**Background**

A brand that sells spares for micro RC helicopters online needs a replacement position servo. Two of them tilt the swashplate of one helicopter. Each is posted singly in a padded bag and fitted by its buyer at a table. Most returns are for torn leads, stripped gears and a helicopter that wobbles in the hover.

**Goals**

- Mass of 2 g with horn and horn screw, without the lead.
- Stall torque of 19 mN m on 3.7 V, taking about 0.82 W.
- Move a 100 g load at the link through 60° in at most 0.1 s on 3.7 V.
- Pulses of 1 to 2 ms at 50 Hz command 45° each way, which must move the link by at least 7.5 mm.
- No more than 3° of free play at the horn.
- The buyer can set the horn on the shaft in steps of 15° or less.
- A jammed swashplate must not strip the gears or burn the motor, at any permitted voltage.
- A tug on the lead must not reach its joints.
- Works cost of 2 euros or less, packed, at 200,000 a year.

**Constraints**

- The body drops into a frame opening of 16.5 x 8.5 mm. Its two fixing holes are 2.0 mm across and 20 mm apart, on the opening's long centreline.
- At most 11.5 mm may hang below the frame's top face, apart from the lead. At most 13 mm may stand above it, with horn and screw fitted.
- The links need 0.8 mm holes.
- The supply is the helicopter's single lithium cell, and the servo must take 3.3 to 5 V. The lead ends in a three-way plug for a PicoBlade 1.25 mm header.
- It is used indoors and outdoors in still air, dry to damp, with dust but no rain.

---

**What the link and the cell ask for**

Link travel sets the horn. At 45° each way, 7.5 mm needs a radius of at least 5.3 mm. I put the horn's only hole at 6.2 mm, which gives 2 x 6.2 x sin 45° = 8.8 mm; a second one at 4.6 mm would give only 6.5 mm. The 100 g load then asks for 0.98 N x 6.2 mm = 6.1 mN m, about a third of the stall torque. A brushed motor is quick and efficient near that point.

At 0.82 W and 3.7 V the motor may draw 0.22 A. A coreless motor 5 mm across and 8 mm long takes that, stalls at 0.19 mN m and runs at 36,000 rpm unloaded. I expect a greased plastic train to pass 65% of the torque, so the ratio must be 19 / (0.19 x 0.65) = 154. Unloaded, the output turns at 36,000 / 154 = 234 rpm, or 1,400°/s. Under the link load it keeps about two thirds of that, so 60° takes 0.064 s plus the time to start.

The hardest case is a jam on 5 V. Stall torque rises to 19 x 5 / 3.7 = 26 mN m, and everything from the last mesh to the stops has to bear it.

**154:1 between two walls 7.2 mm apart**

The case is 16.3 x 8.4 mm, which leaves 0.1 mm at each end of the opening and 0.05 mm at each side. With 0.6 mm walls, 7.2 mm is left inside for the wheels. The largest is 6.84 mm across and clears each wall by 0.18 mm. Walls of 0.9 mm would leave 6.6 mm, and it would not fit.

The motor could lie along the case or stand upright. Lying down, with its shaft, it takes 9.7 mm of the 15.1 mm inside. The 6 mm position sensor no longer fits beside it, and the first mesh has to turn a corner. Upright, all axes are parallel and every gear is a plain spur gear. The height works too: floor 0.6, stop ring 0.5, gap 0.1, motor 8.0, deck 0.6 and recess 0.5 add up to 10.3 mm below the frame's face.

Three stages would need about 5.4:1 each, say 8 and 43 teeth. At 4.2 mm centres that means a module of 0.165, and the last teeth would be stressed about half as much again as with four stages. I take four: 9:44 and 12:44 at module 0.15, 8:25 at 0.25 and 8:22 at 0.28. The modules grow with the torque. At 3.7 V the last mesh carries 19 / 3.08 = 6.2 N over a 2.6 mm face. I estimate 47 MPa in its root fillets, and 63 MPa on 5 V, against about 65 MPa at which acetal yields. That is thin and needs testing.

An axis for each wheel would make the train too long. Gears 1 and 3 therefore spin on one fixed pin, and gear 2 spins on the sensor's shaft under the output gear. Only the last pinion and the output wheel need the full height, so the top cover has a low shoulder and a tower.

The cost aim and the mass decide the gear material together. The output gear has a volume of about 0.12 cm³: 0.17 g in acetal, 1.0 g in brass. At this volume, moulded gears also cost far less than cut ones. Gears 2 and 3 and the output gear are acetal; fast, lightly loaded gear 1 is PA6. Only the motor pinion is metal. Its root leaves 0.2 mm round the shaft, so it is parted from drawn brass pinion wire and pressed on a knurl.

**One deck sets the centres**

The case is three PA6 mouldings. PA6 fills thin walls and serves as a bearing, which saves bushes. Damp moves the gear centres by 0.017 mm each way, and the teeth allow for it.

Motor nose, gear pin and sensor bush all sit in bores of one 0.6 mm deck in the middle case, so one tool sets their centres. The top cover carries the pin's other end and the output journal. Its lip fits the middle case with 0.02 mm of play on each side and lines the two up. The pin is 0.6 mm hardened 420 stainless steel, ground to size.

For sensing, a magnet and an angle chip would not wear, but a 5 kilohm potentiometer costs less and its steel shaft doubles as gear 2's axle. Its track covers 200°. A lug on the output gear meets a stop in the top cover at 80° each way, so the wiper stays on the track.

The output journal is 4.0 mm across, with 0.04 mm of play. On a 5 V stall the link pulls with up to 4.1 N, where a hole at 4.6 mm would make it 5.6 N, and the last mesh pushes with 8.9 N. By their levers these put about 12 N on the journal at worst, or 12 / (4.0 x 0.6) = 5 MPa, which greased nylon bears at this speed. The potentiometer's shaft and bush steady the gear's lower end; whether they bear a jam is to be tested. A push along the shaft goes through gear 2 into a collar on the deck and bypasses the potentiometer.

**A lead that can be tugged**

The board is 8.65 x 7.0 mm and lies beside the motor, under the potentiometer. Ribs of the middle case and crush pips of the bottom cover clamp it. Its controller times the pulse, reads the wiper and drives a bridge, and I have its firmware cut the drive after two seconds of stall.

The plug is 5.5 mm wide, too large to thread through a small hole, and a grommet is one more piece. I leave the lead's notch open to the seam. The lead is laid in with its plug on, and closing the cover pinches the 0.8 mm wires at 45° in a 0.65 mm gap. Five fine wires run from board to motor and potentiometer, with slack for soldering outside the case.

**Putting it together**

The pin is pressed into the deck. The motor goes in from below with its pinion on: the pinion is 1.76 mm across and passes the 2.02 mm bore. The potentiometer is pressed in and bonded. Gears 1, 2 and 3 drop on with grease, then the output gear is pushed onto the potentiometer's flat with an anvil behind it. The top cover and its short screw follow, then the board, the lead and the bottom cover. Two 12 mm screws run from the base into the top cover and clamp all three layers. Three screws open the servo, but I don't plan for repair. The horn and its screw are packed loose, for the buyer to set.

**Against the brief**

- Mass: missed. I estimate 2.35 g with horn, screw and plug, before the components on the board. Unless the brand finds that the helicopter can carry the excess, case and screws must become lighter before release, which may cost stiffness; a lighter motor would miss the stall torque. It has to be worked out which walls, ribs and screws can give up about 0.3 g, the excess without the plug, and the weight of the board's components as well. The model still has case and screws at their full weight.
- Stall torque: 19 mN m by calculation, with nothing in hand; to be tested, as it rests on the 65%.
- Power: the motor takes 3.7 x 0.22 = 0.81 W and the board adds a little; to be tested.
- 100 g at the link: 6.1 of 6.5 mN m rated; to be tested with the stall torque, on which the rating rests.
- Speed: 0.09 s expected for 60°; to be tested.
- Commanded angle: to be tested with the firmware. Link travel: met, 8.8 mm.
- Free play: about 2.5° estimated; to be tested.
- Horn steps: met, 360 / 28 = 12.9°.
- Jam: to be tested on 5 V, for the teeth, the potentiometer's bush and the firmware's cut-off. In a sudden jam the rotor's momentum comes on top of the 63 MPa, which leaves no room for it. That load has to be worked out before release, and the last mesh made stronger or the drive on 5 V limited to suit.
- Lead tug: to be tested.
- Opening, hole pattern and link holes: met, with 16.3 x 8.4 mm in 16.5 x 8.5 mm (damp adds about 0.07 x 0.03 mm), 2.0 mm holes 20 mm apart and 0.8 mm at the link.
- Below the frame's face: met, 10.4 mm over the screw heads. Above it: met, 11.5 mm to the top of the horn screw.
- Supply and plug: 3.3 to 5 V still to be tested; the plug is met with a bought PicoBlade housing.
- Dust and damp: stepped lips cover the seams; to be tested.
- Cost: not costed; pieces, moulds, assembly and packing have to be priced at 200,000 a year before release. Moulded gears, plain bearings and the potentiometer serve it.

Three weak spots stay open. A horn forced by hand past a stop breaks the lug or the stop: both must become stronger, unless the brand agrees to a warning in the bag. Without pulses the servo goes limp, as it has no brake; the brand must be asked whether the helicopter can bear that. And the bores must hold 0.01 to 0.02 mm, with their places in a 0.02 mm zone; that takes precision micro moulds, as ordinary moulding would make some servos bind, and a moulder has yet to confirm these bands.

design.py (build123d, millimetres) builds the pieces and their assembly, and ends with product, the parts list, where each made piece names the folder of its shop programs. Its other words: bodies: what moves as one, the first standing still; joins: how the copies of a body hold; joints: a tree, each at 0 in the pose drawn; stops: copies that meet at the end of a range; couples: gears, screws, belts and cables; cables: drawn only; order: each copy with the way it comes from, and how far; show: about six seconds of the product at work; beside: lies by the product; part_of: the larger machine; yearly: how many are made in a year; spec: the ratings, loads, sizes and flows of such a product; drives: what moves each axis; tools: tool points with their payload; tolerances: datums, sizes and fits that matter, by piece.

FILE: design.py
"""Digital 2 g rotary servo for micro helicopters.

The case pieces share one frame: X from the motor end to the output end, Y through the thickness,
Z from the base to the shaft's tip. The other pieces stand on their own axes.
"""
import math
from typing import NamedTuple

from build123d import *


# ---- Case
LENGTH, THICK, CORNER_R = 16.3, 8.4, 0.7
LOWER_SEAM, UPPER_SEAM, SHOULDER, TOWER_TOP = 4.2, 10.3, 14.5, 16.9
SHOULDER_CHAMFER, EDGE_R, DRAFT = 1.2, 0.2, 0.6
TOWER_R, NOSE_R = 4.3, 2.4
BOSS_D, BOSS_H, BOSS_HOLE_D, BOSS_HOLE_DEPTH = 2.8, 0.7, 1.2, 0.3
EAR_SPAN, EAR_T, EAR_HOLE_D, EAR_PITCH = 23.8, 0.8, 2.0, 20.0
SEAM_CHAMFER = 0.08
WALL, ROOM_R = 0.6, 0.3
LIP_H, LIP_STEP, LIP_PLAY, LIP_CHAMFER = 0.5, 0.3, 0.05, 0.1  # stepped lips at both seams
PILOT_STEP, PILOT_PLAY = 0.33, 0.02  # the top cover's lip is the pilot that lines up its bores with the deck's
DECK = UPPER_SEAM - LIP_H  # the gear deck lies sunk in the middle case
UNDER_DECK = DECK - WALL
RIB_T, RIB_DRAFT = 0.5, 0.5
LEAD_IN, SEAT_FLARE, ROOT_R = 0.3, 0.2, 0.15

# ---- Case screws, thread-forming
SCREW_D, SCREW_PITCH, SCREW_HEAD_D, SCREW_HEAD_H = 1.0, 0.32, 1.7, 0.7
SCREW_INSET, NOTCH_R, NOTCH_DEPTH = 1.0, 1.05, 0.6
LONG_SCREW, SHORT_SCREW = 12, 8
SCREW_CLEAR_D, SCREW_PILOT_D, PILOT_DEPTH = 1.1, 0.8, 2.9
POST_R, PAD_R = 0.95, 1.55  # corner posts, and the pads behind the notches
SCREW_X, SCREW_Y = LENGTH / 2 - SCREW_INSET, THICK / 2 - SCREW_INSET
BASE_SCREWS = [(-SCREW_X, SCREW_Y), (SCREW_X, -SCREW_Y)]
TOWER_SCREWS = [(SCREW_X, SCREW_Y)]


# ---- Gear train, 154:1; involute teeth of full depth with round roots, the pinions shifted out
# Contact ratios are 1.37, 1.55, 1.27 and 1.27, and stay over 1 with the centres 0.09 open:
# that takes all plays, the bands under "tolerances" and the damp in the nylon together. The plays free a mesh that lies close.
PRESSURE_ANGLE = 20
# Root radii of pinion and wheel, in modules. They run into flank and root without a corner, at which acetal would crack.
FINE_FILLETS, THIRD_FILLETS, LAST_FILLETS = (0.4, 0.5), (0.5, 0.55), (0.4, 0.6)
BACKLASH, ROOT_PLAY = 0.025, 0.05  # the backlash comes off the wheels, so that the pinions keep their tips


def involute(angle):
    return math.tan(angle) - angle


class Teeth(NamedTuple):
    count: int
    module: float
    shift: float
    thinning: float
    tip_r: float
    root_r: float
    fillet: float

    @property
    def base_r(self):
        return self.count * self.module / 2 * math.cos(math.radians(PRESSURE_ANGLE))

    def half_angle(self, r):
        """Half the angle that a tooth takes at radius r."""
        pressure = math.radians(PRESSURE_ANGLE)
        thickness = self.module * (math.pi / 2 + 2 * self.shift * math.tan(pressure)) - self.thinning
        return math.degrees(thickness / (self.count * self.module) + involute(pressure) - involute(math.acos(min(self.base_r / r, 1))))

    def fillet_ends(self):
        """Where the root fillet touches the flank and the root circle, each as a radius and an angle from the tooth's middle."""
        radius = self.fillet * self.module
        foot_r = min(self.base_r, math.sqrt((self.root_r + radius) ** 2 - radius ** 2))
        to_centre = math.sqrt((self.root_r + radius) ** 2 - foot_r ** 2)
        flank_r = math.hypot(foot_r, to_centre - radius)
        span = math.degrees(math.atan2(to_centre, foot_r) - math.atan2(to_centre - radius, foot_r))
        return (flank_r, self.half_angle(flank_r)), (self.root_r, self.half_angle(flank_r) + span)


def stage(pinion, wheel, module, centres, shift, addenda, fillets):
    """A pinion and its wheel, which is shifted to mesh at these centres. The pinion's shift and both addenda are in modules."""
    pressure, both = math.radians(PRESSURE_ANGLE), pinion + wheel
    running = math.acos(both * module / 2 * math.cos(pressure) / centres)
    wheel_shift = (involute(running) - involute(pressure)) * both / (2 * math.tan(pressure)) - shift
    pinion_tip, wheel_tip = (pinion / 2 + shift + addenda[0]) * module, (wheel / 2 + wheel_shift + addenda[1]) * module
    return (Teeth(pinion, module, shift, 0, pinion_tip, centres - wheel_tip - ROOT_PLAY, fillets[0]),
            Teeth(wheel, module, wheel_shift, BACKLASH, wheel_tip, centres - pinion_tip - ROOT_PLAY, fillets[1]))


OUTPUT_X, GEAR_CENTRES = 4.0, 4.2
MOTOR_CENTRES = 3.975
PIN_X = OUTPUT_X - GEAR_CENTRES
MOTOR_X = PIN_X - MOTOR_CENTRES
MOTOR_PINION, WHEEL_1 = stage(9, 44, 0.15, MOTOR_CENTRES, 0.3, (1.05, 1.1), FINE_FILLETS)  # modules to DIN 780 and JIS B 1701
PINION_1, WHEEL_2 = stage(12, 44, 0.15, GEAR_CENTRES, 0.5, (1.05, 1.1), FINE_FILLETS)
PINION_2, WHEEL_3 = stage(8, 25, 0.25, GEAR_CENTRES, 0.3, (1.0, 1.05), THIRD_FILLETS)
PINION_3, OUTPUT_WHEEL = stage(8, 22, 0.28, GEAR_CENTRES, 0.25, (1.05, 0.85), LAST_FILLETS)
FACE_1, FACE_2, FACE_3, OUTPUT_FACE, MOTOR_PINION_FACE = 0.6, 0.9, 0.9, 2.6, 1.1
WHEEL_GAP, END_PLAY, RUN_PLAY = 0.2, 0.15, 0.03
GATE_R, GATE_POCKET_D, GATE_POCKET_DEPTH = 2.05, 1.0, 0.25  # each wheel's gate scar lies sunk
THRUST_PAD_D, THRUST_PAD_H, BORE_CHAMFER, PIN_CHAMFER = 1.6, 0.15, 0.1, 0.1
GEAR_1_Z = DECK + THRUST_PAD_H
GEAR_2_Z = GEAR_1_Z + FACE_1 + WHEEL_GAP
GEAR_3_Z = GEAR_2_Z + FACE_2 + WHEEL_GAP
OUTPUT_Z = GEAR_3_Z + FACE_3 + WHEEL_GAP
ROOF = TOWER_TOP - WALL
ROOF_PAD_Z = OUTPUT_Z + OUTPUT_FACE + END_PLAY  # underside of the stop, the pin seat and the screw pad
PIN_D, PIN_L, PIN_SEAT_L, PIN_BOSS_D = 0.6, 9.0, 2.0, 1.8
PIN_PRESS, PIN_PLAY = 0.02, 0.01  # the pin is pressed into the deck, and slips into the top cover
PIN_Z = DECK - PIN_SEAT_L

# ---- Output shaft and its stop
SHAFT_TIP, SPLINE_D, SPLINE_TEETH, SPLINE_DEPTH = 20.1, 3.95, 28, 0.18
JOURNAL_D, JOURNAL_PLAY = 4.0, 0.04
HORN_PILOT_D, HORN_PILOT_DEPTH = 0.95, 3.0
TRAVEL, LUG_ANGLE, LUG_R = 80, 30, 2.75  # degrees each way; the stop lug
LUG_H = ROOF - END_PLAY - OUTPUT_Z - OUTPUT_FACE
# A push on the shaft goes through the output gear's hub and gear 2 into a collar on the deck, past the potentiometer.
THRUST_HUB_D, THRUST_HUB_H, THRUST_COLLAR_D, THRUST_COLLAR_BORE = 1.5, WHEEL_GAP, 3.0, 1.8

# ---- Coreless motor: piloted by its nose, gripped by four crush ribs, and backed by a ring in the bottom cover
MOTOR_D, MOTOR_L, MOTOR_CAP_L, MOTOR_NOSE_D, MOTOR_NOSE_H = 5.0, 8.0, 0.8, 2.0, 0.5
MOTOR_SHAFT_D, MOTOR_SHAFT_OUT, MOTOR_PLAY = 0.6, 1.7, 0.02
MOTOR_SEAT_L, RIB_PRESS, NOSE_PLAY = 4.0, 0.1, 0.02  # press and play on the diameter
MOTOR_STOP_D, MOTOR_STOP_GAP = 3.6, 0.1
MOTOR_REAR = UNDER_DECK - MOTOR_L
MOTOR_PINION_Z = UNDER_DECK + MOTOR_SHAFT_OUT - MOTOR_PINION_FACE
PINION_PRESS, PINION_CHAMFER = 0.05, 0.08  # the pinion presses on a knurl

# ---- Potentiometer: its bush is pressed into the deck, and its face bonded under it
POT_D, POT_H, POT_FLAT, POT_KEY_PITCH, POT_KEY_PLAY = 6.0, 2.2, 2.7, 1.8, 0.03  # the flat keys it in the case
POT_BUSH_D, POT_BUSH_L, POT_BUSH_PRESS = 1.6, 1.6, 0.02
POT_SHAFT_D, POT_SHAFT_FLAT, POT_SHAFT_TIP, POT_KEY_L = 0.8, 0.2, 16.1, 1.4
POT_PLAY, POT_FLOAT = 0.02, 0.2  # the shaft's side play and end float
KEY_PLAY, KEY_PRESS, KEY_SPARE = 0.01, 0.02, 0.3  # the output gear's socket is tight on the flat, and never bottoms
SOCKET_TOP = POT_SHAFT_TIP + KEY_SPARE
TAG_W, TAG_L, TAG_T, TAG_Y = 0.6, 1.0, 0.15, -1.9

# ---- Control board: it lies in the mouth of the middle case on four ribs, and four of the bottom cover press it there
BOARD_X0, BOARD_X1, BOARD_W, BOARD_T, BOARD_PLAY = -1.45, 7.2, 7.0, 0.6, 0.1
BOARD_Z = LOWER_SEAM - BOARD_T
BOARD_CUT, BOARD_CORNER, LEDGE_W = 2.0, 0.3, 0.45  # one corner is cut for the screw post, and keys it
BOARD_RIBS = (PIN_X, 4.9)
PIP_D, PIP_TIP_D, PIP_H, PIP_CRUSH = 0.42, 0.3, 0.2, 0.04  # crush pips take up the board's thickness
FINE_WIRE_D, FINE_HOLE_D, FINE_PITCH = 0.35, 0.4, 1.0  # the wires of motor and potentiometer
MOTOR_HOLES = [(4.6, k * FINE_PITCH / 2) for k in (1, -1)]
POT_HOLES = [(OUTPUT_X + k * FINE_PITCH, -2.2) for k in (1, 0, -1)]
TEST_HOLE_D, TEST_HOLES = 0.3, [(-0.62, y) for y in (0.25, -0.62, -1.5)]  # for the programming needles

# ---- Lead: brown, red and yellow side by side. It lies in a notch that is open to the seam,
# and leaves the base's edge at 45 degrees, pinched between a ramp in the bottom cover and a tongue of the middle case.
WIRE_D, LEAD_X = 0.8, 8.3  # where its slant meets the plane of the base
LEAD_BEND_R, LEAD_PINCH, LEAD_HOLE_D, LEAD_HOLE_PITCH = 3 * WIRE_D, 0.15, 0.55, 1.1
LEAD_NOTCH_W, LEAD_NOTCH_DRAFT, RAMP_H, JAW_LAND = 2.5, 3, 1.0, 0.15
TONGUE_FLANGE_W, TONGUE_FLANGE_Z = 3.6, 1.3  # its flange bears inside the cover's wall
TONGUE_X = BOARD_X1 + BOARD_PLAY
LEAD_HOLES = [(5.7, k * LEAD_HOLE_PITCH) for k in (-1, 0, 1)]

# ---- Plug: mates with a Molex PicoBlade 1.25 mm header, three ways
PLUG_PITCH, PLUG_L, PLUG_W, PLUG_T = 1.25, 3.95, 4.3, 2.4
PLUG_FLANGE_W, PLUG_FLANGE_T, PLUG_FLANGE_L, PLUG_RIB_T = 5.5, 3.2, 0.7, 0.8
PLUG_RAIL_L, PLUG_RAIL_W = 2.4, 0.5
CONTACT_W, CONTACT_T, CONTACT_L, CONTACT_X = 0.9, 1.5, 3.0, 0.5

# ---- Horn and its screw
HUB_D, HUB_H, HUB_EDGE_R, ARM_EDGE_R = 5.3, 2.9, 0.5, 0.15
ARM_W, ARM_T, HORN_H, LINK_HOLE_D, LINK_R = 3.4, 1.0, 3.1, 0.8, 6.2
HORN_HOLE_D, HORN_HOLE_CHAMFER = 1.6, 0.3
SOCKET_DEPTH, SOCKET_PRESS = 2.5, 0.02  # a light push fit on the spline
HORN_SCREW_L = 3.0
HORN_SCREW_D, HORN_SCREW_PITCH = 1.2, 0.4
FLANGE_D, FLANGE_T, HORN_SCREW_HEAD_D, HORN_SCREW_HEAD_H = 3.9, 0.3, 2.9, 1.1

ON_BASE = (Align.CENTER, Align.CENTER, Align.MIN)
UNDER = (Align.CENTER, Align.CENTER, Align.MAX)
SIDES = (-1, 1)


def level(z):
    return Plane.XY.offset(z)


def polar(r, angle):
    return r * math.cos(math.radians(angle)), r * math.sin(math.radians(angle))


# ---------------------------------------------------------------- sketches
def corners(screws, r):
    """The case's corners round these screws, reaching r inward from each."""
    reach = 2.5
    with BuildSketch() as sketch:
        for x, y in screws:
            with Locations((x + math.copysign(reach - r, x), y + math.copysign(reach - r, y))):
                RectangleRounded(2 * reach, 2 * reach, r)
    return sketch.sketch


def plan(z, inset=0.0, screws=(), post_r=POST_R):
    """The case's outline at height z, set in by inset, less the corner posts of these screws."""
    posts = corners(screws, post_r) if screws else None
    with BuildSketch(level(z)) as sketch:
        RectangleRounded(LENGTH - 2 * inset, THICK - 2 * inset, max(CORNER_R - inset, ROOM_R))
        if posts:
            add(posts, mode=Mode.SUBTRACT)
    return sketch.sketch


def sector(z, r, middle, angle):
    """A slice of a disc about the origin."""
    with BuildSketch(level(z)) as sketch:
        with BuildLine():
            arc = CenterArc((0, 0), r, middle - angle / 2, angle)
            Polyline(arc @ 1, (0, 0), arc @ 0)
        make_face()
    return sketch.sketch


def gear_plan(z, teeth, first):
    """Spur teeth with one tooth at the angle first."""
    step, half = 360 / teeth.count, teeth.half_angle
    (fillet_r, fillet_angle), (root_r, root_angle) = teeth.fillet_ends()
    foot_r = max(teeth.base_r, fillet_r)
    flank = [foot_r + (teeth.tip_r - foot_r) * part for part in (0, 0.1, 0.3, 0.62, 1)]
    root = ((root_r, root_angle), (root_r, step / 2), (root_r, step - root_angle))
    edges = []
    for k in range(teeth.count):
        at = first + k * step
        for side in (-1, 1):
            for radii in (flank[:3], flank[2:]) if teeth.count < 17 else (flank[:1] + [sum(flank[2:4]) / 2] + flank[4:],):
                edges.append(Edge.make_three_point_arc(*(polar(r, at + side * half(r)) for r in radii)))
            if foot_r > fillet_r:
                edges.append(Edge.make_line(*(polar(r, at + side * half(foot_r)) for r in (fillet_r, foot_r))))
            along_root = polar(1, at + side * (root_angle - 90))
            edges.append(Edge.make_tangent_arc(polar(root_r, at + side * root_angle), along_root, polar(fillet_r, at + side * fillet_angle)))
        edges.append(Edge.make_three_point_arc(*(polar(teeth.tip_r, at + side * half(teeth.tip_r)) for side in (-1, 0, 1))))
        edges.append(Edge.make_three_point_arc(*(polar(r, at + angle) for r, angle in root)))
    with BuildSketch(level(z)) as sketch:
        make_face(edges)
    return sketch.sketch


def gap_toward(angle, teeth):
    return angle + 180 / teeth.count


def spline_plan(z, d):
    """The round-crested serration that the shaft and the horn share."""
    step, flank_r = 360 / SPLINE_TEETH, (d - SPLINE_DEPTH) / 2
    with BuildSketch(level(z)) as sketch:
        with BuildLine():
            for k in range(SPLINE_TEETH):
                for at, r in ((k * step, d / 2), ((k + 0.5) * step, d / 2 - SPLINE_DEPTH)):
                    ThreePointArc(polar(flank_r, at - step / 4), polar(r, at), polar(flank_r, at + step / 4))
        make_face()
    return sketch.sketch


def d_plan(z, d, flat):
    """A circle with a flat on its +X side, at flat from the centre."""
    with BuildSketch(level(z)) as sketch:
        Circle(d / 2)
        with Locations((flat, 0)):
            Rectangle(d, d, align=(Align.MIN, Align.CENTER), mode=Mode.SUBTRACT)
    return sketch.sketch


def rib_plan(z, start, end):
    """A rib with round ends, whose crests lie at start and end."""
    run = Vector(*end) - Vector(*start)
    with BuildSketch(level(z)) as sketch:
        with Locations(Vector(*start) + run / 2):
            SlotOverall(run.length, RIB_T, rotation=math.degrees(math.atan2(run.Y, run.X)))
    return sketch.sketch


def cross_plan(z, span, width):
    with BuildSketch(level(z)) as sketch:
        Rectangle(span, width)
        Rectangle(width, span)
    return sketch.sketch


def lean(height):
    return height * math.tan(math.radians(DRAFT))


def edges_at(part, z):
    return part.edges().filter_by(Plane.XY).filter_by_position(Axis.Z, z - 0.01, z + 0.01)


# ---------------------------------------------------------------- case
def drafted_block(mouth, depth, inset=0.0, screws=()):
    """The case's outline, less the corner posts of these screws, narrowing away from the height mouth."""
    with BuildPart() as block:
        extrude(plan(mouth, inset, screws), depth)
        sides = block.faces() - block.faces().filter_by(Plane.XY)
        draft(sides, level(mouth), math.copysign(DRAFT, depth))
    return block.part


def stepped_body(inset=0.0, screws=()):
    """The top cover's body, set in by inset: a low shoulder with a chamfer, and a tower with a round nose."""
    shoulder, top = SHOULDER - inset, TOWER_TOP - inset
    low_block, high_block = (drafted_block(UPPER_SEAM, z - UPPER_SEAM, inset, screws) for z in (shoulder, top))
    with BuildPart() as low:
        add(low_block)
        slope = Plane((SHOULDER_CHAMFER - LENGTH / 2, 0, SHOULDER), z_dir=(-1, 0, 1))
        split(bisect_by=slope.offset(-inset), keep=Keep.BOTTOM)
        if not inset:
            fillet(low.faces().filter_by(slope).edges() + edges_at(low, shoulder).filter_by(Axis.X), EDGE_R)
    with BuildPart() as high:
        add(high_block)
        if not inset:
            fillet(edges_at(high, top), EDGE_R)
    with BuildPart() as body:
        for x, r in ((OUTPUT_X, TOWER_R - inset), (PIN_X, NOSE_R - inset)):
            with BuildSketch(Plane.XZ):
                with Locations((x, UPPER_SEAM)):
                    Polygon((0, 0), (r + lean(shoulder - UPPER_SEAM), 0), (r - lean(top - shoulder), top - UPPER_SEAM), (0, top - UPPER_SEAM), align=None)
                if not inset:
                    fillet(vertices().group_by(Axis.Y)[-1].sort_by(Axis.X)[-1], EDGE_R)
            revolve(axis=Axis((x, 0, 0), (0, 0, 1)))
        with Locations((OUTPUT_X, 0, 0)):
            Box(LENGTH, 2 * THICK, top, align=(Align.MIN, Align.CENTER, Align.MIN))
        add(high.part, mode=Mode.INTERSECT)
        add(low.part)
    return body.part


def top_cover_room():
    """The gear room, less the stop, the pin seat and the pad behind the screw notch."""
    body = stepped_body(WALL, BASE_SCREWS + TOWER_SCREWS)
    stop = Pos(OUTPUT_X, 0) * sector(ROOF_PAD_Z, LUG_R, 180, 360 - 2 * TRAVEL - LUG_ANGLE)
    pad = Pos(0, 0, ROOF_PAD_Z) * corners(TOWER_SCREWS, PAD_R)
    with BuildPart() as room:
        add(body)
        extrude(stop, ROOF - ROOF_PAD_Z, mode=Mode.SUBTRACT)
        extrude(pad, ROOF - ROOF_PAD_Z, mode=Mode.SUBTRACT)
        with Locations((PIN_X, 0, ROOF_PAD_Z)):
            Cylinder(PIN_BOSS_D / 2, ROOF - ROOF_PAD_Z, align=ON_BASE, mode=Mode.SUBTRACT)
            Cylinder((PIN_D + PIN_PLAY) / 2, PIN_Z + PIN_L + END_PLAY - ROOF_PAD_Z, align=ON_BASE)
            Cone(PIN_D / 2 + SEAT_FLARE, PIN_D / 2, LEAD_IN, align=ON_BASE)
        with Locations((OUTPUT_X, 0, ROOF_PAD_Z)):
            Cylinder((JOURNAL_D + JOURNAL_PLAY) / 2, TOWER_TOP - ROOF_PAD_Z, align=ON_BASE)
            Cone((JOURNAL_D + JOURNAL_PLAY) / 2 + SEAT_FLARE, (JOURNAL_D + JOURNAL_PLAY) / 2, LEAD_IN, align=ON_BASE)
    return room.part


def lip(seam, height, step, play, screws):
    """The inner half of the wall, which hangs from a seam into the piece below; it stops at the posts of these screws."""
    posts = Pos(0, 0, seam) * corners(screws, POST_R + LIP_PLAY)
    with BuildPart() as ring:
        extrude(plan(seam, step + play), -height)
        chamfer(edges_at(ring, seam - height), LIP_CHAMFER)
        extrude(plan(seam, WALL), -height, mode=Mode.SUBTRACT)
        extrude(posts, -height, mode=Mode.SUBTRACT)
    return ring.part


def make_top_cover():
    body, room = stepped_body(), top_cover_room()
    pilot = lip(UPPER_SEAM, LIP_H - LIP_PLAY, PILOT_STEP, PILOT_PLAY, BASE_SCREWS + TOWER_SCREWS)
    notch = Pos(0, 0, TOWER_TOP - NOTCH_DEPTH) * corners(TOWER_SCREWS, NOTCH_R)
    with BuildPart() as cover:
        add(body)
        with BuildSketch(level(UPPER_SEAM)):
            SlotOverall(EAR_SPAN, THICK)
        extrude(amount=EAR_T, taper=DRAFT)
        with Locations((PIN_X, 0, TOWER_TOP)):
            Cylinder(BOSS_D / 2, BOSS_H, align=ON_BASE)
        fillet(edges_at(cover, TOWER_TOP + BOSS_H), EDGE_R)
        add(room, mode=Mode.SUBTRACT)
        add(pilot)
        extrude(notch, NOTCH_DEPTH, mode=Mode.SUBTRACT)
        with Locations((PIN_X, 0, TOWER_TOP + BOSS_H)):
            Hole(BOSS_HOLE_D / 2, BOSS_HOLE_DEPTH)
        with Locations(level(UPPER_SEAM)):
            with GridLocations(EAR_PITCH, 0, 2, 1):
                Hole(EAR_HOLE_D / 2)
            with Locations(*TOWER_SCREWS):
                Hole(SCREW_CLEAR_D / 2)
            with Locations(*BASE_SCREWS):
                Hole(SCREW_PILOT_D / 2, PILOT_DEPTH)
    return cover.part


def jaw(side):
    """Where the plane of the lead's lower (-1) or upper (1) jaw meets the plane of the base."""
    return LEAD_X + side * (WIRE_D - LEAD_PINCH) / math.sqrt(2)


def lead_way(side, play=0.0):
    """The notch for the lead, narrower by play on each side, above one jaw and on out past the case's end."""
    top, flare = LOWER_SEAM + SEAM_CHAMFER, math.tan(math.radians(LEAD_NOTCH_DRAFT))
    if side < 0:
        profile = [(jaw(side) - RAMP_H, RAMP_H), (jaw(side) - JAW_LAND, JAW_LAND), (jaw(side) - JAW_LAND, 0), (LENGTH, 0)]
    else:
        land_x = LENGTH / 2 - JAW_LAND
        profile = [(x, jaw(side) - min(x, land_x)) for x in (TONGUE_X + LIP_PLAY, land_x, LENGTH)]
    with BuildPart() as way:
        with BuildSketch(Plane.XZ):
            Polygon((profile[0][0], top), *profile, (LENGTH, top), align=None)
        extrude(amount=THICK / 2, both=True)
        with BuildSketch(Plane.YZ):
            half = LEAD_NOTCH_W / 2 - play
            Polygon((-half, 0), (half, 0), (half + top * flare, top), (-half - top * flare, top), align=None)
        extrude(amount=LENGTH, mode=Mode.INTERSECT)
    return way.part


def tongue():
    """It closes the lead's notch, flush with the bottom cover. Its flange runs on up the end wall to the deck."""
    way, outside = lead_way(1, LIP_PLAY), drafted_block(LOWER_SEAM + SEAM_CHAMFER, -LOWER_SEAM)
    with BuildPart() as part:
        add(way)
        add(outside, mode=Mode.INTERSECT)
        with BuildSketch(level(UNDER_DECK)):
            with Locations((TONGUE_X - LIP_PLAY, 0)):
                Rectangle(LENGTH / 2 - LIP_STEP - TONGUE_X + LIP_PLAY, TONGUE_FLANGE_W, align=(Align.MIN, Align.CENTER))
        extrude(amount=TONGUE_FLANGE_Z - UNDER_DECK, taper=RIB_DRAFT)
        split(bisect_by=Plane((jaw(1), 0, 0), z_dir=(1, 0, 1)))
    return part.part


def middle_case_room():
    """The room under the deck, with the lead-ins for the motor's nose and the potentiometer's bush."""
    block = drafted_block(LOWER_SEAM, UNDER_DECK - LOWER_SEAM, WALL, BASE_SCREWS)
    with BuildPart() as room:
        add(block)
        fillet(edges_at(room, UNDER_DECK), ROOT_R)
        for x, d in ((MOTOR_X, MOTOR_NOSE_D + NOSE_PLAY), (OUTPUT_X, POT_BUSH_D - POT_BUSH_PRESS)):
            with Locations((x, 0, UNDER_DECK)):
                Cone(d / 2 + BORE_CHAMFER, d / 2, ROOT_R, align=ON_BASE)
    return room.part


def middle_case_ribs():
    """What hangs from the deck: the seats of motor, pin and board, the potentiometer's key and the tower screw's post."""
    side_y, end_x, grip_r = THICK / 2 - ROOT_R, LENGTH / 2 - ROOT_R, (MOTOR_D - RIB_PRESS) / 2
    seat_z, ledge_y, stop_x = UNDER_DECK - MOTOR_SEAT_L, BOARD_W / 2 - LEDGE_W, BOARD_X0 - BOARD_PLAY - RIB_T / 2
    ribs = [((MOTOR_X - grip_r, 0), (-end_x, 0), seat_z), ((MOTOR_X + grip_r, 0), (PIN_X + RIB_T / 2 - LIP_PLAY, 0), seat_z),
            ((PIN_X, -side_y), (PIN_X, side_y), seat_z)]
    for side in SIDES:
        ribs.append(((MOTOR_X, side * grip_r), (MOTOR_X, side * side_y), seat_z))
        ribs.append(((OUTPUT_X + POT_FLAT + POT_KEY_PLAY, side * POT_KEY_PITCH / 2), (end_x, side * POT_KEY_PITCH / 2), UNDER_DECK - POT_H))
        ribs.append(((stop_x, side * ledge_y), (stop_x, side * (THICK / 2 - LIP_STEP - LIP_CHAMFER)), LOWER_SEAM - LIP_H + LIP_CHAMFER))
        ribs += [((x, side * ledge_y), (x, side * side_y), LOWER_SEAM) for x in BOARD_RIBS]
    post = Pos(0, 0, UNDER_DECK) * corners(TOWER_SCREWS, POST_R) & plan(UNDER_DECK, LIP_STEP)
    with BuildPart() as part:
        for start, end, foot in ribs:
            extrude(rib_plan(UNDER_DECK, start, end), foot - UNDER_DECK, taper=RIB_DRAFT)
        with Locations((MOTOR_X, 0, seat_z)):
            Cone(MOTOR_D / 2 + SEAT_FLARE, grip_r, 2 * LEAD_IN, align=ON_BASE, mode=Mode.SUBTRACT)
        with Locations((PIN_X, 0, UNDER_DECK)):
            Cylinder(PIN_BOSS_D / 2, PIN_SEAT_L, align=UNDER)
        extrude(post, UPPER_SEAM - PILOT_DEPTH - WALL - UNDER_DECK)
    return part.part


def make_middle_case():
    room, ribs, lead_jaw = middle_case_room(), middle_case_ribs(), tongue()
    lower_lip = lip(LOWER_SEAM, LIP_H, LIP_STEP, LIP_PLAY, BASE_SCREWS)
    with BuildPart() as case:
        extrude(plan(LOWER_SEAM), UPPER_SEAM - LOWER_SEAM, taper=DRAFT)
        chamfer(edges_at(case, LOWER_SEAM) + edges_at(case, UPPER_SEAM), SEAM_CHAMFER)
        extrude(plan(UPPER_SEAM, PILOT_STEP, BASE_SCREWS + TOWER_SCREWS), DECK - UPPER_SEAM, mode=Mode.SUBTRACT)
        add(room, mode=Mode.SUBTRACT)
        add([lower_lip, ribs, lead_jaw])
        with BuildSketch(level(DECK)):  # thrust collar, cut back for the wheel of gear 1
            with Locations((OUTPUT_X, 0)):
                Circle(THRUST_COLLAR_D / 2)
                Circle(THRUST_COLLAR_BORE / 2, mode=Mode.SUBTRACT)
            with Locations((PIN_X, 0)):
                Circle(WHEEL_1.tip_r + WHEEL_GAP, mode=Mode.SUBTRACT)
        extrude(amount=GEAR_2_Z - DECK)
        with Locations((PIN_X, 0, DECK)):
            Cylinder(THRUST_PAD_D / 2, THRUST_PAD_H, align=ON_BASE)
        with Locations((PIN_X, 0, GEAR_1_Z)):
            CounterSinkHole((PIN_D - PIN_PRESS) / 2, PIN_D / 2 + BORE_CHAMFER, GEAR_1_Z - PIN_Z, 60)
        with Locations((MOTOR_X, 0, DECK)):
            Hole((MOTOR_NOSE_D + NOSE_PLAY) / 2, WALL)
        with Locations((OUTPUT_X, 0, DECK)):
            Hole((POT_BUSH_D - POT_BUSH_PRESS) / 2, WALL)
        with Locations(level(UPPER_SEAM)):
            with Locations(*BASE_SCREWS):
                Hole(SCREW_CLEAR_D / 2)
            with Locations(*TOWER_SCREWS):
                Hole(SCREW_PILOT_D / 2, PILOT_DEPTH)
    return case.part


def bottom_cover_room():
    """The room for the wires, with the rebates for the lip and the tongue, the ramp and the notch for the lead."""
    block, pads, notch = drafted_block(LOWER_SEAM, WALL - LOWER_SEAM, WALL, BASE_SCREWS), corners(BASE_SCREWS, PAD_R), lead_way(-1)
    with BuildPart() as room:
        add(block)
        fillet(edges_at(room, WALL), ROOT_R)
        extrude(plan(LOWER_SEAM, LIP_STEP, BASE_SCREWS), -LIP_H - END_PLAY)
        extrude(pads, RAMP_H, mode=Mode.SUBTRACT)
        with Locations((jaw(-1) - RAMP_H - LEAD_IN, 0)):
            Box(LENGTH / 2, TONGUE_FLANGE_W, RAMP_H, align=(Align.MIN, Align.CENTER, Align.MIN), mode=Mode.SUBTRACT)
        with Locations((LENGTH / 2 - LIP_STEP, 0, LOWER_SEAM)):
            Box(WALL, TONGUE_FLANGE_W, LOWER_SEAM - TONGUE_FLANGE_Z + END_PLAY, align=(Align.MAX, Align.CENTER, Align.MAX))
        add(notch)
    return room.part


def make_bottom_cover():
    body, room, notches = drafted_block(LOWER_SEAM, -LOWER_SEAM), bottom_cover_room(), corners(BASE_SCREWS, NOTCH_R)
    ledge_y, rib_top = BOARD_W / 2 - LEDGE_W - BOARD_PLAY, BOARD_Z + PIP_CRUSH - PIP_H
    with BuildPart() as cover:
        add(body)
        fillet(edges_at(cover, 0), EDGE_R)
        add(room, mode=Mode.SUBTRACT)
        with Locations((MOTOR_X, 0, WALL)):
            Cylinder(MOTOR_STOP_D / 2, MOTOR_REAR - MOTOR_STOP_GAP - WALL, align=ON_BASE)
            Cylinder(MOTOR_STOP_D / 2 - RIB_T, MOTOR_REAR - WALL, align=ON_BASE, mode=Mode.SUBTRACT)
        for x in BOARD_RIBS:
            for side in SIDES:
                extrude(rib_plan(WALL, (x, side * ledge_y), (x, side * (THICK / 2 - ROOT_R))), rib_top - WALL, taper=RIB_DRAFT)
                with Locations((x, side * (BOARD_W - LEDGE_W) / 2, rib_top)):
                    Cone(PIP_D / 2, PIP_TIP_D / 2, PIP_H, align=ON_BASE)
        extrude(notches, NOTCH_DEPTH, mode=Mode.SUBTRACT)
        with Locations(*BASE_SCREWS):
            Hole(SCREW_CLEAR_D / 2)
    return cover.part


# ---------------------------------------------------------------- gears
def compound_gear(wheel, face, pinion, height, shaft_d, driven_from, drives):
    """A wheel under a pinion, free on its shaft; its two meshes lie at the angles driven_from and drives."""
    with BuildPart() as gear:
        extrude(gear_plan(0, wheel, gap_toward(driven_from, wheel)), face)
        extrude(gear_plan(face, pinion, drives), height - face)
        Hole((shaft_d + RUN_PLAY) / 2)
        chamfer(edges_at(gear, 0).filter_by(lambda edge: edge.is_closed), BORE_CHAMFER)
        with Locations((0, GATE_R)):
            Hole(GATE_POCKET_D / 2, GATE_POCKET_DEPTH)
    return gear.part


def make_gear_1():
    return compound_gear(WHEEL_1, FACE_1, PINION_1, GEAR_3_Z - GEAR_1_Z, PIN_D, 180, 0)


def make_gear_2():
    return compound_gear(WHEEL_2, FACE_2, PINION_2, OUTPUT_Z - THRUST_HUB_H - GEAR_2_Z, POT_SHAFT_D, 180, 180)


def make_gear_3():
    return compound_gear(WHEEL_3, FACE_3, PINION_3, ROOF_PAD_Z - END_PLAY - GEAR_3_Z, PIN_D, 0, 0)


def make_motor_pinion():
    with BuildPart() as pinion:
        extrude(gear_plan(0, MOTOR_PINION, 0), MOTOR_PINION_FACE)
        with Locations(Plane.XY.reverse()):
            CounterSinkHole(MOTOR_SHAFT_D / 2, MOTOR_SHAFT_D / 2 + PINION_CHAMFER, counter_sink_angle=90)
    return pinion.part


def make_output_gear():
    journal_top, tip = TOWER_TOP - OUTPUT_Z, SHAFT_TIP - OUTPUT_Z
    with BuildPart() as crown:  # the spline's envelope, with a lead-in for the horn
        Cylinder(SPLINE_D, tip - LEAD_IN, align=ON_BASE)
        with Locations((0, 0, tip - LEAD_IN)):
            Cone(SPLINE_D / 2 + SPLINE_DEPTH, SPLINE_D / 2 - SEAT_FLARE, LEAD_IN, align=ON_BASE)
    socket_top = SOCKET_TOP - OUTPUT_Z
    with BuildPart() as key:  # the socket's flat, with a lead-in
        with BuildSketch(Plane.XZ):
            flat_x, flat_z = POT_SHAFT_FLAT - KEY_PRESS, socket_top - POT_KEY_L
            Polygon((POT_SHAFT_D / 2 + KEY_PLAY, flat_z), (flat_x, flat_z + SEAT_FLARE), (flat_x, socket_top), (POT_SHAFT_D / 2 + KEY_PLAY, socket_top), align=None)
        extrude(amount=POT_SHAFT_D, both=True)
    with BuildPart() as socket:  # for the potentiometer's shaft
        with Locations((0, 0, -THRUST_HUB_H)):
            Cylinder((POT_SHAFT_D + KEY_PLAY) / 2, socket_top + THRUST_HUB_H, align=ON_BASE)
            Cone(POT_SHAFT_D / 2 + BORE_CHAMFER, POT_SHAFT_D / 2, THRUST_HUB_H, align=ON_BASE)
        add(key.part, mode=Mode.SUBTRACT)
    with BuildPart() as gear:
        extrude(gear_plan(0, OUTPUT_WHEEL, gap_toward(180, OUTPUT_WHEEL)), OUTPUT_FACE)
        Cylinder(JOURNAL_D / 2, journal_top, align=ON_BASE)
        extrude(sector(0, LUG_R, 0, LUG_ANGLE), OUTPUT_FACE + LUG_H)
        extrude(spline_plan(journal_top, SPLINE_D), tip - journal_top)
        add(crown.part, mode=Mode.INTERSECT)
        Cylinder(THRUST_HUB_D / 2, THRUST_HUB_H, align=UNDER)
        with Locations((0, GATE_R)):
            Hole(GATE_POCKET_D / 2, GATE_POCKET_DEPTH)
        add(socket.part, mode=Mode.SUBTRACT)
        with Locations((0, 0, tip)):
            CounterSinkHole(HORN_PILOT_D / 2, HORN_SCREW_D / 2 + 0.1, HORN_PILOT_DEPTH, 90)
    return gear.part


def make_gear_pin():
    with BuildPart() as pin:
        Cylinder(PIN_D / 2, PIN_L, align=ON_BASE)
        chamfer(pin.edges().filter_by(GeomType.CIRCLE), PIN_CHAMFER)
    return pin.part


def make_horn():
    with BuildPart() as horn:
        Cylinder(HUB_D / 2, HUB_H, align=ON_BASE)
        fillet(edges_at(horn, HUB_H), HUB_EDGE_R)
        with BuildSketch(level(HORN_H - ARM_T)):
            with Locations((LINK_R / 2, 0)):
                SlotCenterToCenter(LINK_R, ARM_W)
        extrude(amount=ARM_T)
        fillet(edges_at(horn, HORN_H), ARM_EDGE_R)
        extrude(spline_plan(0, SPLINE_D - SOCKET_PRESS), SOCKET_DEPTH, mode=Mode.SUBTRACT)
        Cone(SPLINE_D / 2 + SPLINE_DEPTH, SPLINE_D / 2 - SEAT_FLARE, LEAD_IN, align=ON_BASE, mode=Mode.SUBTRACT)
        with Locations((0, 0, HORN_H)):
            CounterSinkHole(HORN_HOLE_D / 2, HORN_HOLE_D / 2 + HORN_HOLE_CHAMFER, counter_sink_angle=90)
        with Locations((LINK_R, 0)):
            Hole(LINK_HOLE_D / 2)
    return horn.part


# ---------------------------------------------------------------- electrics
def board_outline():
    half, cut, corner = BOARD_W / 2, BOARD_CUT, BOARD_CORNER
    return [(BOARD_X0, -half), (BOARD_X1 - cut, -half), (BOARD_X1, cut - half), (BOARD_X1, half - corner), (BOARD_X1 - corner, half), (BOARD_X0, half)]


def make_control_board():
    with BuildPart() as board:
        with BuildSketch():
            Polygon(*board_outline(), align=None)
        extrude(amount=BOARD_T)
        with Locations(*LEAD_HOLES):
            Hole(LEAD_HOLE_D / 2)
        with Locations(*MOTOR_HOLES, *POT_HOLES):
            Hole(FINE_HOLE_D / 2)
        with Locations(*TEST_HOLES):
            Hole(TEST_HOLE_D / 2)
    return board.part


def make_motor_can():
    with BuildPart() as can:
        Cylinder(MOTOR_D / 2, MOTOR_L - MOTOR_CAP_L, align=UNDER)
        fillet(edges_at(can, 0), 0.3)
        Cylinder(MOTOR_NOSE_D / 2, MOTOR_NOSE_H, align=ON_BASE)
        chamfer(edges_at(can, MOTOR_NOSE_H), 0.05)
        Hole((MOTOR_SHAFT_D + MOTOR_PLAY) / 2)
    return can.part


def make_motor_end_cap():
    with BuildPart() as cap:
        Cylinder(MOTOR_D / 2 - 0.05, MOTOR_CAP_L, align=ON_BASE)
        chamfer(edges_at(cap, 0), 0.15)
    return cap.part


def make_motor_shaft():
    with BuildPart() as shaft:
        with Locations((0, 0, MOTOR_SHAFT_OUT)):
            Cylinder(MOTOR_SHAFT_D / 2, MOTOR_SHAFT_OUT + MOTOR_L - MOTOR_CAP_L - END_PLAY, align=UNDER)
            Cylinder((MOTOR_SHAFT_D + PINION_PRESS) / 2, MOTOR_PINION_FACE, align=UNDER)  # knurl
        chamfer(edges_at(shaft, MOTOR_SHAFT_OUT), 0.05)
    return shaft.part


def make_potentiometer_body():
    with BuildPart() as body:
        extrude(d_plan(0, POT_D, POT_FLAT), -POT_H)
        chamfer(edges_at(body, 0), 0.2)
        Cylinder(POT_BUSH_D / 2, WALL, align=ON_BASE)
        chamfer(edges_at(body, WALL), 0.08)
        with Locations((0, 0, WALL)):
            Hole((POT_SHAFT_D + POT_PLAY) / 2, POT_BUSH_L + POT_FLOAT)
        with Locations((0, TAG_Y, -POT_H)):
            with GridLocations(FINE_PITCH, 0, 3, 1):
                Box(TAG_W, TAG_L, TAG_T, align=UNDER)
    return body.part


def make_potentiometer_shaft():
    foot, tip = WALL - POT_BUSH_L, POT_SHAFT_TIP - UNDER_DECK
    with BuildPart() as shaft:
        with Locations((0, 0, foot)):
            Cylinder(POT_SHAFT_D / 2, tip - POT_KEY_L - foot, align=ON_BASE)
        extrude(d_plan(tip, POT_SHAFT_D, POT_SHAFT_FLAT), -POT_KEY_L)
        chamfer(edges_at(shaft, tip), 0.08)
    return shaft.part


def make_plug_housing():
    """X runs from the wire face to the mating face; the three ways lie along Z."""
    forward = (Align.MIN, Align.CENTER, Align.CENTER)
    ways = [k * PLUG_PITCH for k in (-1, 0, 1)]
    with BuildPart() as plug:
        Box(PLUG_L, PLUG_T, PLUG_W, align=forward)
        with Locations((0, 0.3, 0)):  # keying ribs
            Box(PLUG_L, PLUG_RIB_T, PLUG_FLANGE_W - 0.3, align=forward)
        chamfer(plug.faces().sort_by(Axis.X)[-1].edges(), 0.15)
        Box(PLUG_FLANGE_L, PLUG_FLANGE_T, PLUG_FLANGE_W, align=forward)
        with Locations(*((0, (PLUG_RAIL_W - PLUG_FLANGE_T) / 2, side * (PLUG_W - PLUG_RAIL_W) / 2) for side in SIDES)):  # polarising rails
            Box(PLUG_RAIL_L, PLUG_RAIL_W, PLUG_RAIL_W, align=forward)
        for z in ways:
            with Locations((0, 0, z)):
                Box(CONTACT_L + CONTACT_X, CONTACT_T, CONTACT_W, align=forward, mode=Mode.SUBTRACT)
                Box(PLUG_L, 0.6, 0.5, align=forward, mode=Mode.SUBTRACT)
            with Locations((2.3, -PLUG_T / 2, z)):  # lance windows
                Box(0.9, PLUG_T / 2, CONTACT_W - 0.2, align=forward, mode=Mode.SUBTRACT)
    return plug.part


def make_plug_contact():
    forward = (Align.MIN, Align.CENTER, Align.CENTER)
    with BuildPart() as contact:
        Box(CONTACT_L, CONTACT_T, CONTACT_W, align=forward)
        Box(CONTACT_L, CONTACT_T - 0.2, CONTACT_W - 0.2, align=forward, mode=Mode.SUBTRACT)
    return contact.part


# ---------------------------------------------------------------- screws
def tapping_screw(d, length, head_d, head_h, flange_d=0.0):
    """A cross-recessed pan head screw for plastics."""
    with BuildPart() as recess:
        extrude(cross_plan(head_h, 0.7 * head_d, 0.15 * head_d), -0.8 * head_h)
        with Locations((0, 0, head_h)):
            Cone(0.12 * head_d, 0.33 * head_d, 0.8 * head_h, align=UNDER, mode=Mode.INTERSECT)
    with BuildPart() as screw:
        Cylinder(head_d / 2, head_h, align=ON_BASE)
        fillet(edges_at(screw, head_h), 0.6 * head_h)
        if flange_d:
            Cylinder(flange_d / 2, FLANGE_T, align=ON_BASE)
        Cylinder(d / 2, length, align=UNDER)
        chamfer(edges_at(screw, -length), 0.2 * d)
        add(recess.part, mode=Mode.SUBTRACT)
    return screw.part


def make_long_case_screw():
    return tapping_screw(SCREW_D, LONG_SCREW, SCREW_HEAD_D, SCREW_HEAD_H)


def make_short_case_screw():
    return tapping_screw(SCREW_D, SHORT_SCREW, SCREW_HEAD_D, SCREW_HEAD_H)


def make_horn_screw():
    return tapping_screw(HORN_SCREW_D, HORN_SCREW_L, HORN_SCREW_HEAD_D, HORN_SCREW_HEAD_H, FLANGE_D)


# ---------------------------------------------------------------- places
SERVO = Location((0, 0, THICK / 2), (90, 0, 0))
PLUG = Location((-0.3, 5.6, PLUG_FLANGE_W / 2), (0, 0, 18))
HORN = Location((19.1, -16.1, 0), (0, 0, -131))
SCREW_LEAN = math.atan((FLANGE_D / 2 - HORN_SCREW_D / 2) / (HORN_SCREW_L - 0.2 * HORN_SCREW_D))
HORN_SCREW = Location((21.7, -7.4, FLANGE_D / 2 * math.cos(SCREW_LEAN)), (0, 0, -135)) * Rot(0, 90 - math.degrees(SCREW_LEAN), 0) * Rot(0, 0, 45)
LEAD_CURL = [(8.8, 1.1, 4.2), (9.3, 5.2, 4.2), (9.4, 11.7, 4.1), (7.7, 17.9, 4.0), (4.6, 23.0, 3.9), (0.6, 27.0, 3.7), (-4.7, 29.0, 3.4),
             (-10.7, 28.0, 3.2), (-16.6, 24.9, 3.0), (-20.5, 21.0, 2.8), (-21.9, 16.8, 2.7), (-21.1, 12.6, 2.7), (-17.9, 8.7, 2.7),
             (-13.6, 5.9, 2.7), (-8.6, 4.3, 2.7), (-4.0, 4.4, 2.7)]  # the red wire, in the middle


def inside(x, y, z, turn=(0, 0, 0)):
    return SERVO * Location((x, y, z), turn)


def point(x, y, z, frame=SERVO):
    return [round(v, 3) for v in (frame * Pos(x, y, z)).position]


def way(x, y, z, frame=SERVO):
    return [round(v, 3) for v in ((frame * Pos(x, y, z)).position - frame.position).normalized()]


def wire(d, finish, through):
    """A cable through places and headings in the case's frame."""
    return {"d": d, "finish": finish, "through": [["case", point(*place), way(*heading)] for place, heading in through]}


def lead_wire(k, finish):
    """From its hole in the board down to the slant, between the jaws and round the curl to its contact."""
    (hole_x, hole_y), y = LEAD_HOLES[k + 1], k * WIRE_D
    slant_z = BOARD_Z - LEAD_BEND_R * math.sin(math.pi / 4)
    lead = wire(WIRE_D, finish, [((hole_x, hole_y, BOARD_Z), (0, 0, -1)), ((LEAD_X - slant_z, (hole_y + y) / 2, slant_z), (1, (y - hole_y) * 0.6, -1)),
                                 ((LEAD_X - RAMP_H, y, RAMP_H), (1, 0, -1)), ((LEAD_X - WALL / 2, y, WALL / 2), (1, 0, -1))])
    curl = [Vector(point(LEAD_X, y, 0)), *(Vector(p) + Vector(0, 0, y) for p in LEAD_CURL), Vector(point(0, 0, k * PLUG_PITCH, PLUG))]
    lead["through"] += [["case", [round(v, 3) for v in b], [round(v, 3) for v in ((b - a).normalized() + (c - b).normalized()).normalized()]] for a, b, c in zip(curl, curl[1:], curl[2:])]
    lead["through"].append(["case", point(CONTACT_X, 0, k * PLUG_PITCH, PLUG), way(1, 0, 0, PLUG)])
    return lead


def motor_wire(hole, finish):
    """From the rim of the motor's end cap, in a slack bow over the floor and once round, up into the board."""
    (x, y), z = hole, MOTOR_REAR + MOTOR_CAP_L / 2
    side = math.copysign(1, y)
    rim_x, rim_y = polar(MOTOR_D / 2 - 0.05, side * 30)
    return wire(FINE_WIRE_D, finish, [
        ((MOTOR_X + rim_x, rim_y, z), (rim_x, rim_y, 0)), ((0.2, side * 1.2, 1.2), (1, -side * 0.45, -0.2)), ((2.2, side * 0.35, 0.9), (1, 0, 0)),
        ((3.35, side * 1.5, 0.9), (0, side, 0)), ((2.2, side * 2.65, 1.1), (-1, 0, 0.2)), ((1.05, side * 1.55, 1.6), (0, -side, 0.3)),
        ((2.2, y, 2.0), (1, 0, 0.15)), ((x - 1.25, y, 2.2), (1, 0, 0.2)), ((x, y, BOARD_Z), (0, 0, 1))])


def pot_wire(hole, finish):
    """From its tag across the case, in a slack loop back, and down into the board."""
    (x, y), z = hole, UNDER_DECK - POT_H - TAG_T - FINE_WIRE_D / 2
    return wire(FINE_WIRE_D, finish, [
        ((x, TAG_Y, z), (0, 1, 0)), ((x + 0.9, 1.5, z), (0, 1, 0)), ((x, 2.65, z - 0.65), (-1.8, 0, -1.3)),
        ((x - 0.9, 1.5, z - 1.3), (0, -1, 0)), ((x, y + 1.15, z - 1.3), (0.2, -1, 0)), ((x, y, LOWER_SEAM), (0, 0, -1))])

if __name__ == "__main__":
    long_screw, contact = make_long_case_screw(), make_plug_contact()
    assembly = Compound(children=[
        SERVO * make_middle_case(),  # Middle case-1
        SERVO * make_top_cover(),  # Top cover-1
        SERVO * make_bottom_cover(),  # Bottom cover-1
        inside(PIN_X, 0, PIN_Z) * make_gear_pin(),  # Gear pin-1
        inside(MOTOR_X, 0, UNDER_DECK) * make_motor_can(),  # Motor can-1
        inside(MOTOR_X, 0, MOTOR_REAR) * make_motor_end_cap(),  # Motor end cap-1
        inside(MOTOR_X, 0, UNDER_DECK) * make_motor_shaft(),  # Motor shaft-1
        inside(MOTOR_X, 0, MOTOR_PINION_Z) * make_motor_pinion(),  # Motor pinion-1
        inside(PIN_X, 0, GEAR_1_Z) * make_gear_1(),  # Gear 1-1
        inside(OUTPUT_X, 0, GEAR_2_Z) * make_gear_2(),  # Gear 2-1
        inside(PIN_X, 0, GEAR_3_Z) * make_gear_3(),  # Gear 3-1
        inside(OUTPUT_X, 0, OUTPUT_Z) * make_output_gear(),  # Output gear-1
        inside(OUTPUT_X, 0, UNDER_DECK) * make_potentiometer_body(),  # Potentiometer body-1
        inside(OUTPUT_X, 0, UNDER_DECK) * make_potentiometer_shaft(),  # Potentiometer shaft-1
        inside(0, 0, BOARD_Z) * make_control_board(),  # Control board-1
        *[inside(x, y, NOTCH_DEPTH, (180, 0, 0)) * long_screw for x, y in BASE_SCREWS],  # Long case screw
        inside(*TOWER_SCREWS[0], TOWER_TOP - NOTCH_DEPTH) * make_short_case_screw(),  # Short case screw-1
        PLUG * make_plug_housing(),  # Plug housing-1
        *[PLUG * Pos(CONTACT_X, 0, k * PLUG_PITCH) * contact for k in (-1, 0, 1)],  # Plug contact
        HORN * make_horn(),  # Horn-1
        HORN_SCREW * make_horn_screw(),  # Horn screw-1
    ])

MOTOR = "coreless DC motor 5 x 8, pilot 2, knurled shaft 0.6, red and blue leads, 3.7 V, 36000 rpm, stall 0.22 A and 0.19 mN m"
POT = "servo potentiometer 6 mm, 5k linear, 200 deg, bush 1.6, steel D shaft 0.8 with 0.2 end float, solder tags"
PLUG_NAME = "PicoBlade plug 1.25 mm, 3 ways, crimp contacts, 1 A"
# The case's sizes hold for conditioned nylon; from dry to damp its gear centres move 0.017 each way, which the teeth allow for.
CASE_PLASTIC, CASE_FINISH = "PA6", "#1c1c20 plastic"
BORE_POSITION = 0.02  # the zone of each bore that sets a gear centre; core pins in a precision tool hold it
STALL = 0.019  # N m at the output, on 3.7 V
UP, DOWN = way(0, 0, 1), way(0, 0, -1)


def moulded(folder, material, finish):
    return {"folder": folder, "material": material, "finish": finish}


def bought_screw(name, d, pitch, length, grams):
    return {"bought": name, "material": "steel, nickel plated", "finish": "nickel", "grams": grams,
            "threads": [{"male": True, "d": d, "pitch": -pitch, "from": [0, 0, 0], "to": [0, 0, -length]}]}


def hinge(name, x, z):
    return {"name": name, "type": "hinge", "on": "case", "moves": name, "at": point(x, 0, z), "axis": UP}


def mesh(follows, drive, pinion, wheel, between):
    return {"follows": follows, "drive": drive, "ratio": -wheel.count / pinion.count, "between": between}


def fit(x, z, under, over):
    """A round feature and its band."""
    return {"at": [round(x, 3), 0, round(z, 3)], "size": [under, over]}


def held(x, z, under, over):
    """A bore of the case that sets a centre distance."""
    return {**fit(x, z, under, over), "position": BORE_POSITION}


product = {
    "name": "Micro RC helicopter servo, 2 g digital",
    "yearly": 200000,
    "part_of": "micro RC helicopter",
    "pieces": {
        "Middle case": moulded("middle_case", CASE_PLASTIC, CASE_FINISH),
        "Top cover": moulded("top_cover", CASE_PLASTIC, CASE_FINISH),
        "Bottom cover": moulded("bottom_cover", CASE_PLASTIC, CASE_FINISH),
        "Gear pin": {"folder": "gear_pin", "material": "stainless steel 420", "finish": "stainless steel"},
        "Motor pinion": {"folder": "motor_pinion", "material": "brass C360", "finish": "brass"},
        "Gear 1": moulded("gear_1", "PA6", "white plastic"),
        "Gear 2": moulded("gear_2", "acetal (POM)", "white plastic"),
        "Gear 3": moulded("gear_3", "acetal (POM)", "white plastic"),
        "Output gear": moulded("output_gear", "acetal (POM)", "white plastic"),
        "Horn": moulded("horn", "PA6", "white plastic"),
        "Control board": {"folder": "control_board", "material": "FR4", "finish": "green"},
        "Motor can": {"bought": MOTOR, "material": "steel, nickel plated", "finish": "nickel", "grams": 0.58},
        "Motor end cap": {"bought": MOTOR, "material": "PBT", "finish": "blue plastic", "grams": 0.02},
        "Motor shaft": {"bought": MOTOR, "material": "stainless steel", "finish": "steel", "grams": 0.019},
        "Potentiometer body": {"bought": POT, "material": "phenolic, brass bush, tinned cover and tags", "finish": "tin", "grams": 0.11},
        "Potentiometer shaft": {"bought": POT, "material": "stainless steel, hard drawn", "finish": "steel", "grams": 0.03},
        "Plug housing": {"bought": PLUG_NAME, "material": "PA66", "finish": "white plastic", "grams": 0.04},
        "Plug contact": {"bought": PLUG_NAME, "material": "tinned phosphor bronze", "finish": "tin", "grams": 0.008},
        "Long case screw": bought_screw("thread-forming pan head screw 1 x 12, cross recess", SCREW_D, SCREW_PITCH, LONG_SCREW, 0.065),
        "Short case screw": bought_screw("thread-forming pan head screw 1 x 8, cross recess", SCREW_D, SCREW_PITCH, SHORT_SCREW, 0.045),
        "Horn screw": bought_screw("thread-forming flanged pan head screw 1.2 x 3, cross recess", HORN_SCREW_D, HORN_SCREW_PITCH, HORN_SCREW_L, 0.08),
    },
    "bodies": {
        "case": ["Middle case-1"],
        "output": ["Output gear-1", "Potentiometer shaft-1"],
        "gear 3": ["Gear 3-1"],
        "gear 2": ["Gear 2-1"],
        "gear 1": ["Gear 1-1"],
        "rotor": ["Motor shaft-1", "Motor pinion-1"],
    },
    "joins": [
        ["Gear pin-1", "Middle case-1", "press"],
        ["Motor can-1", "Middle case-1", "press"],
        ["Potentiometer body-1", "Middle case-1", "press"],
        ["Potentiometer body-1", "Middle case-1", "glue"],
        ["Motor pinion-1", "Motor shaft-1", "press"],
    ],
    "joints": [
        # The range lies between the stops; pulses of 1 to 2 ms command 45 degrees each way.
        {**hinge("output", OUTPUT_X, TOWER_TOP - WALL / 2), "range": [-TRAVEL, TRAVEL]},
        hinge("gear 3", PIN_X, GEAR_3_Z + FACE_3),
        hinge("gear 2", OUTPUT_X, GEAR_2_Z + FACE_2),  # it runs on the potentiometer's shaft, which turns with the output
        hinge("gear 1", PIN_X, GEAR_1_Z + FACE_1),
        hinge("rotor", MOTOR_X, UNDER_DECK),
    ],
    "stops": [{"joint": "output", "at": end, "between": ["Output gear-1", "Top cover-1"]} for end in (-TRAVEL, TRAVEL)],
    "couples": [
        mesh("gear 3", "output", PINION_3, OUTPUT_WHEEL, ["Gear 3-1", "Output gear-1"]),
        mesh("gear 2", "gear 3", PINION_2, WHEEL_3, ["Gear 2-1", "Gear 3-1"]),
        mesh("gear 1", "gear 2", PINION_1, WHEEL_2, ["Gear 1-1", "Gear 2-1"]),
        mesh("rotor", "gear 1", MOTOR_PINION, WHEEL_1, ["Motor pinion-1", "Gear 1-1"]),
    ],
    # Teeth, bores, journal and thrust faces run in a silicone and PTFE grease for plastics, 5 mg in all, and so pass 65% of the motor's torque.
    # A third of the stall is for work. 60 degrees take 0.09 s at most.
    "drives": [{"joint": "output", "by": ["Motor can-1", "Motor shaft-1"], "rated": 0.0065, "peak": STALL, "speed": 670, "brake": False}],
    "tools": [{"on": "Output gear-1", "at": point(OUTPUT_X + SPLINE_D / 2, 0, SHAFT_TIP - 1), "payload_kg": round(0.1 * LINK_R / (SPLINE_D / 2), 2)}],
    # Supply: one rail, VBAT, 3.7 V (3.3 to 5 V), 0.3 A at most, from the helicopter's cell through the red and brown wires to J1.
    # Command: pulses of 1 to 2 ms on the yellow wire, through R1 to the capture input of U1 (ATtiny102).
    # Motor: 0.22 A at stall from bridge U2 (DRV8838, 1.8 A), through its red lead at M1.1 and its blue one at M1.2.
    # Position: the potentiometer lies across VBAT, its wiper on U1's converter, through the red, white and black wires at RV1.
    # There is no brake, fan or stop button: pulling the plug stops the servo. The cell's protection is the helicopter's.
    "cables": [
        lead_wire(-1, "#5a2c1c plastic"),
        lead_wire(0, "#b8352a plastic"),
        lead_wire(1, "#e8b420 plastic"),
        motor_wire(MOTOR_HOLES[0], "red plastic"),
        motor_wire(MOTOR_HOLES[1], "blue plastic"),
        *(pot_wire(hole, f"{colour} plastic") for hole, colour in zip(POT_HOLES, ("red", "white", "black"))),
    ],
    "order": [
        {"put": ["Middle case-1"]},
        {"put": ["Gear pin-1"], "from": UP, "travel": 4},
        {"group": "motor", "steps": [
            {"put": ["Motor can-1", "Motor end cap-1", "Motor shaft-1"]},
            {"put": ["Motor pinion-1"], "from": UP, "travel": 3}]},
        {"put": ["@motor"], "from": DOWN, "travel": 10},
        {"put": ["Potentiometer body-1", "Potentiometer shaft-1"], "from": DOWN, "travel": 14},
        # Each gear is greased as it goes on; an anvil backs the potentiometer while the output gear is pushed on its flat.
        {"put": ["Gear 1-1"], "from": UP, "travel": 8},
        {"put": ["Gear 2-1"], "from": UP, "travel": 7},
        {"put": ["Gear 3-1"], "from": UP, "travel": 6},
        {"put": ["Output gear-1"], "from": UP, "travel": 5},
        {"put": ["Top cover-1"], "from": UP, "travel": 11},
        {"put": ["Short case screw-1"], "from": UP, "travel": 10},
        # The board comes tested, with lead and plug on. The five fine wires are soldered to it while it stands at the case's mouth.
        {"put": ["Control board-1"], "from": DOWN, "travel": 4},
        {"put": ["Plug housing-1", "Plug contact-1", "Plug contact-2", "Plug contact-3"], "from": [0, 0, 1], "travel": 10},
        # The lead is laid over the tongue, and the bottom cover's notch closes on it.
        {"put": ["Bottom cover-1"], "from": DOWN, "travel": 4},
        {"put": ["Long case screw-1", "Long case screw-2"], "from": DOWN, "travel": 14},
        {"put": ["Horn-1", "Horn screw-1"], "from": [0, 0, 1], "travel": 10},
    ],
    "beside": ["Horn-1", "Horn screw-1"],
    "show": [
        {"move": {"output": 45}, "seconds": 1},
        {"move": {"output": -45}, "seconds": 1.2},
        {"move": {"output": 75}, "seconds": 1.4},
        {"move": {"output": -75}, "seconds": 1.5},
        {"move": {"output": 0}, "seconds": 0.9},
    ],
    # Case and gears come from precision micro moulds, whose core pins are lapped to size after first shots; plug gauges check the bores.
    "tolerances": {
        "Middle case": {"features": [held(PIN_X, PIN_Z + 1, -0.01, 0.01), held(OUTPUT_X, DECK - WALL / 2, -0.01, 0.01), held(MOTOR_X, DECK - WALL / 2, -0.01, 0.01)]},
        "Top cover": {"features": [held(OUTPUT_X, TOWER_TOP - WALL / 2, 0, 0.02), held(PIN_X, ROOF + LEAD_IN, 0, 0.01)]},
        **{f"Gear {k}": {"features": [fit(0, FACE_1, 0, 0.01)]} for k in (1, 2, 3)},
        "Output gear": {"features": [fit(JOURNAL_D / 2, ROOF - OUTPUT_Z + WALL / 2, -0.02, 0), fit(0, FACE_1, 0, 0.01)]},
        "Motor pinion": {"features": [fit(0, MOTOR_PINION_FACE / 2, 0, 0.025)]},
    },
    "spec": {"grams": 2.35, "volts": 3.7, "watts": 0.82, "loads": [{"joint": "output", "newton_metres": STALL}]},
}
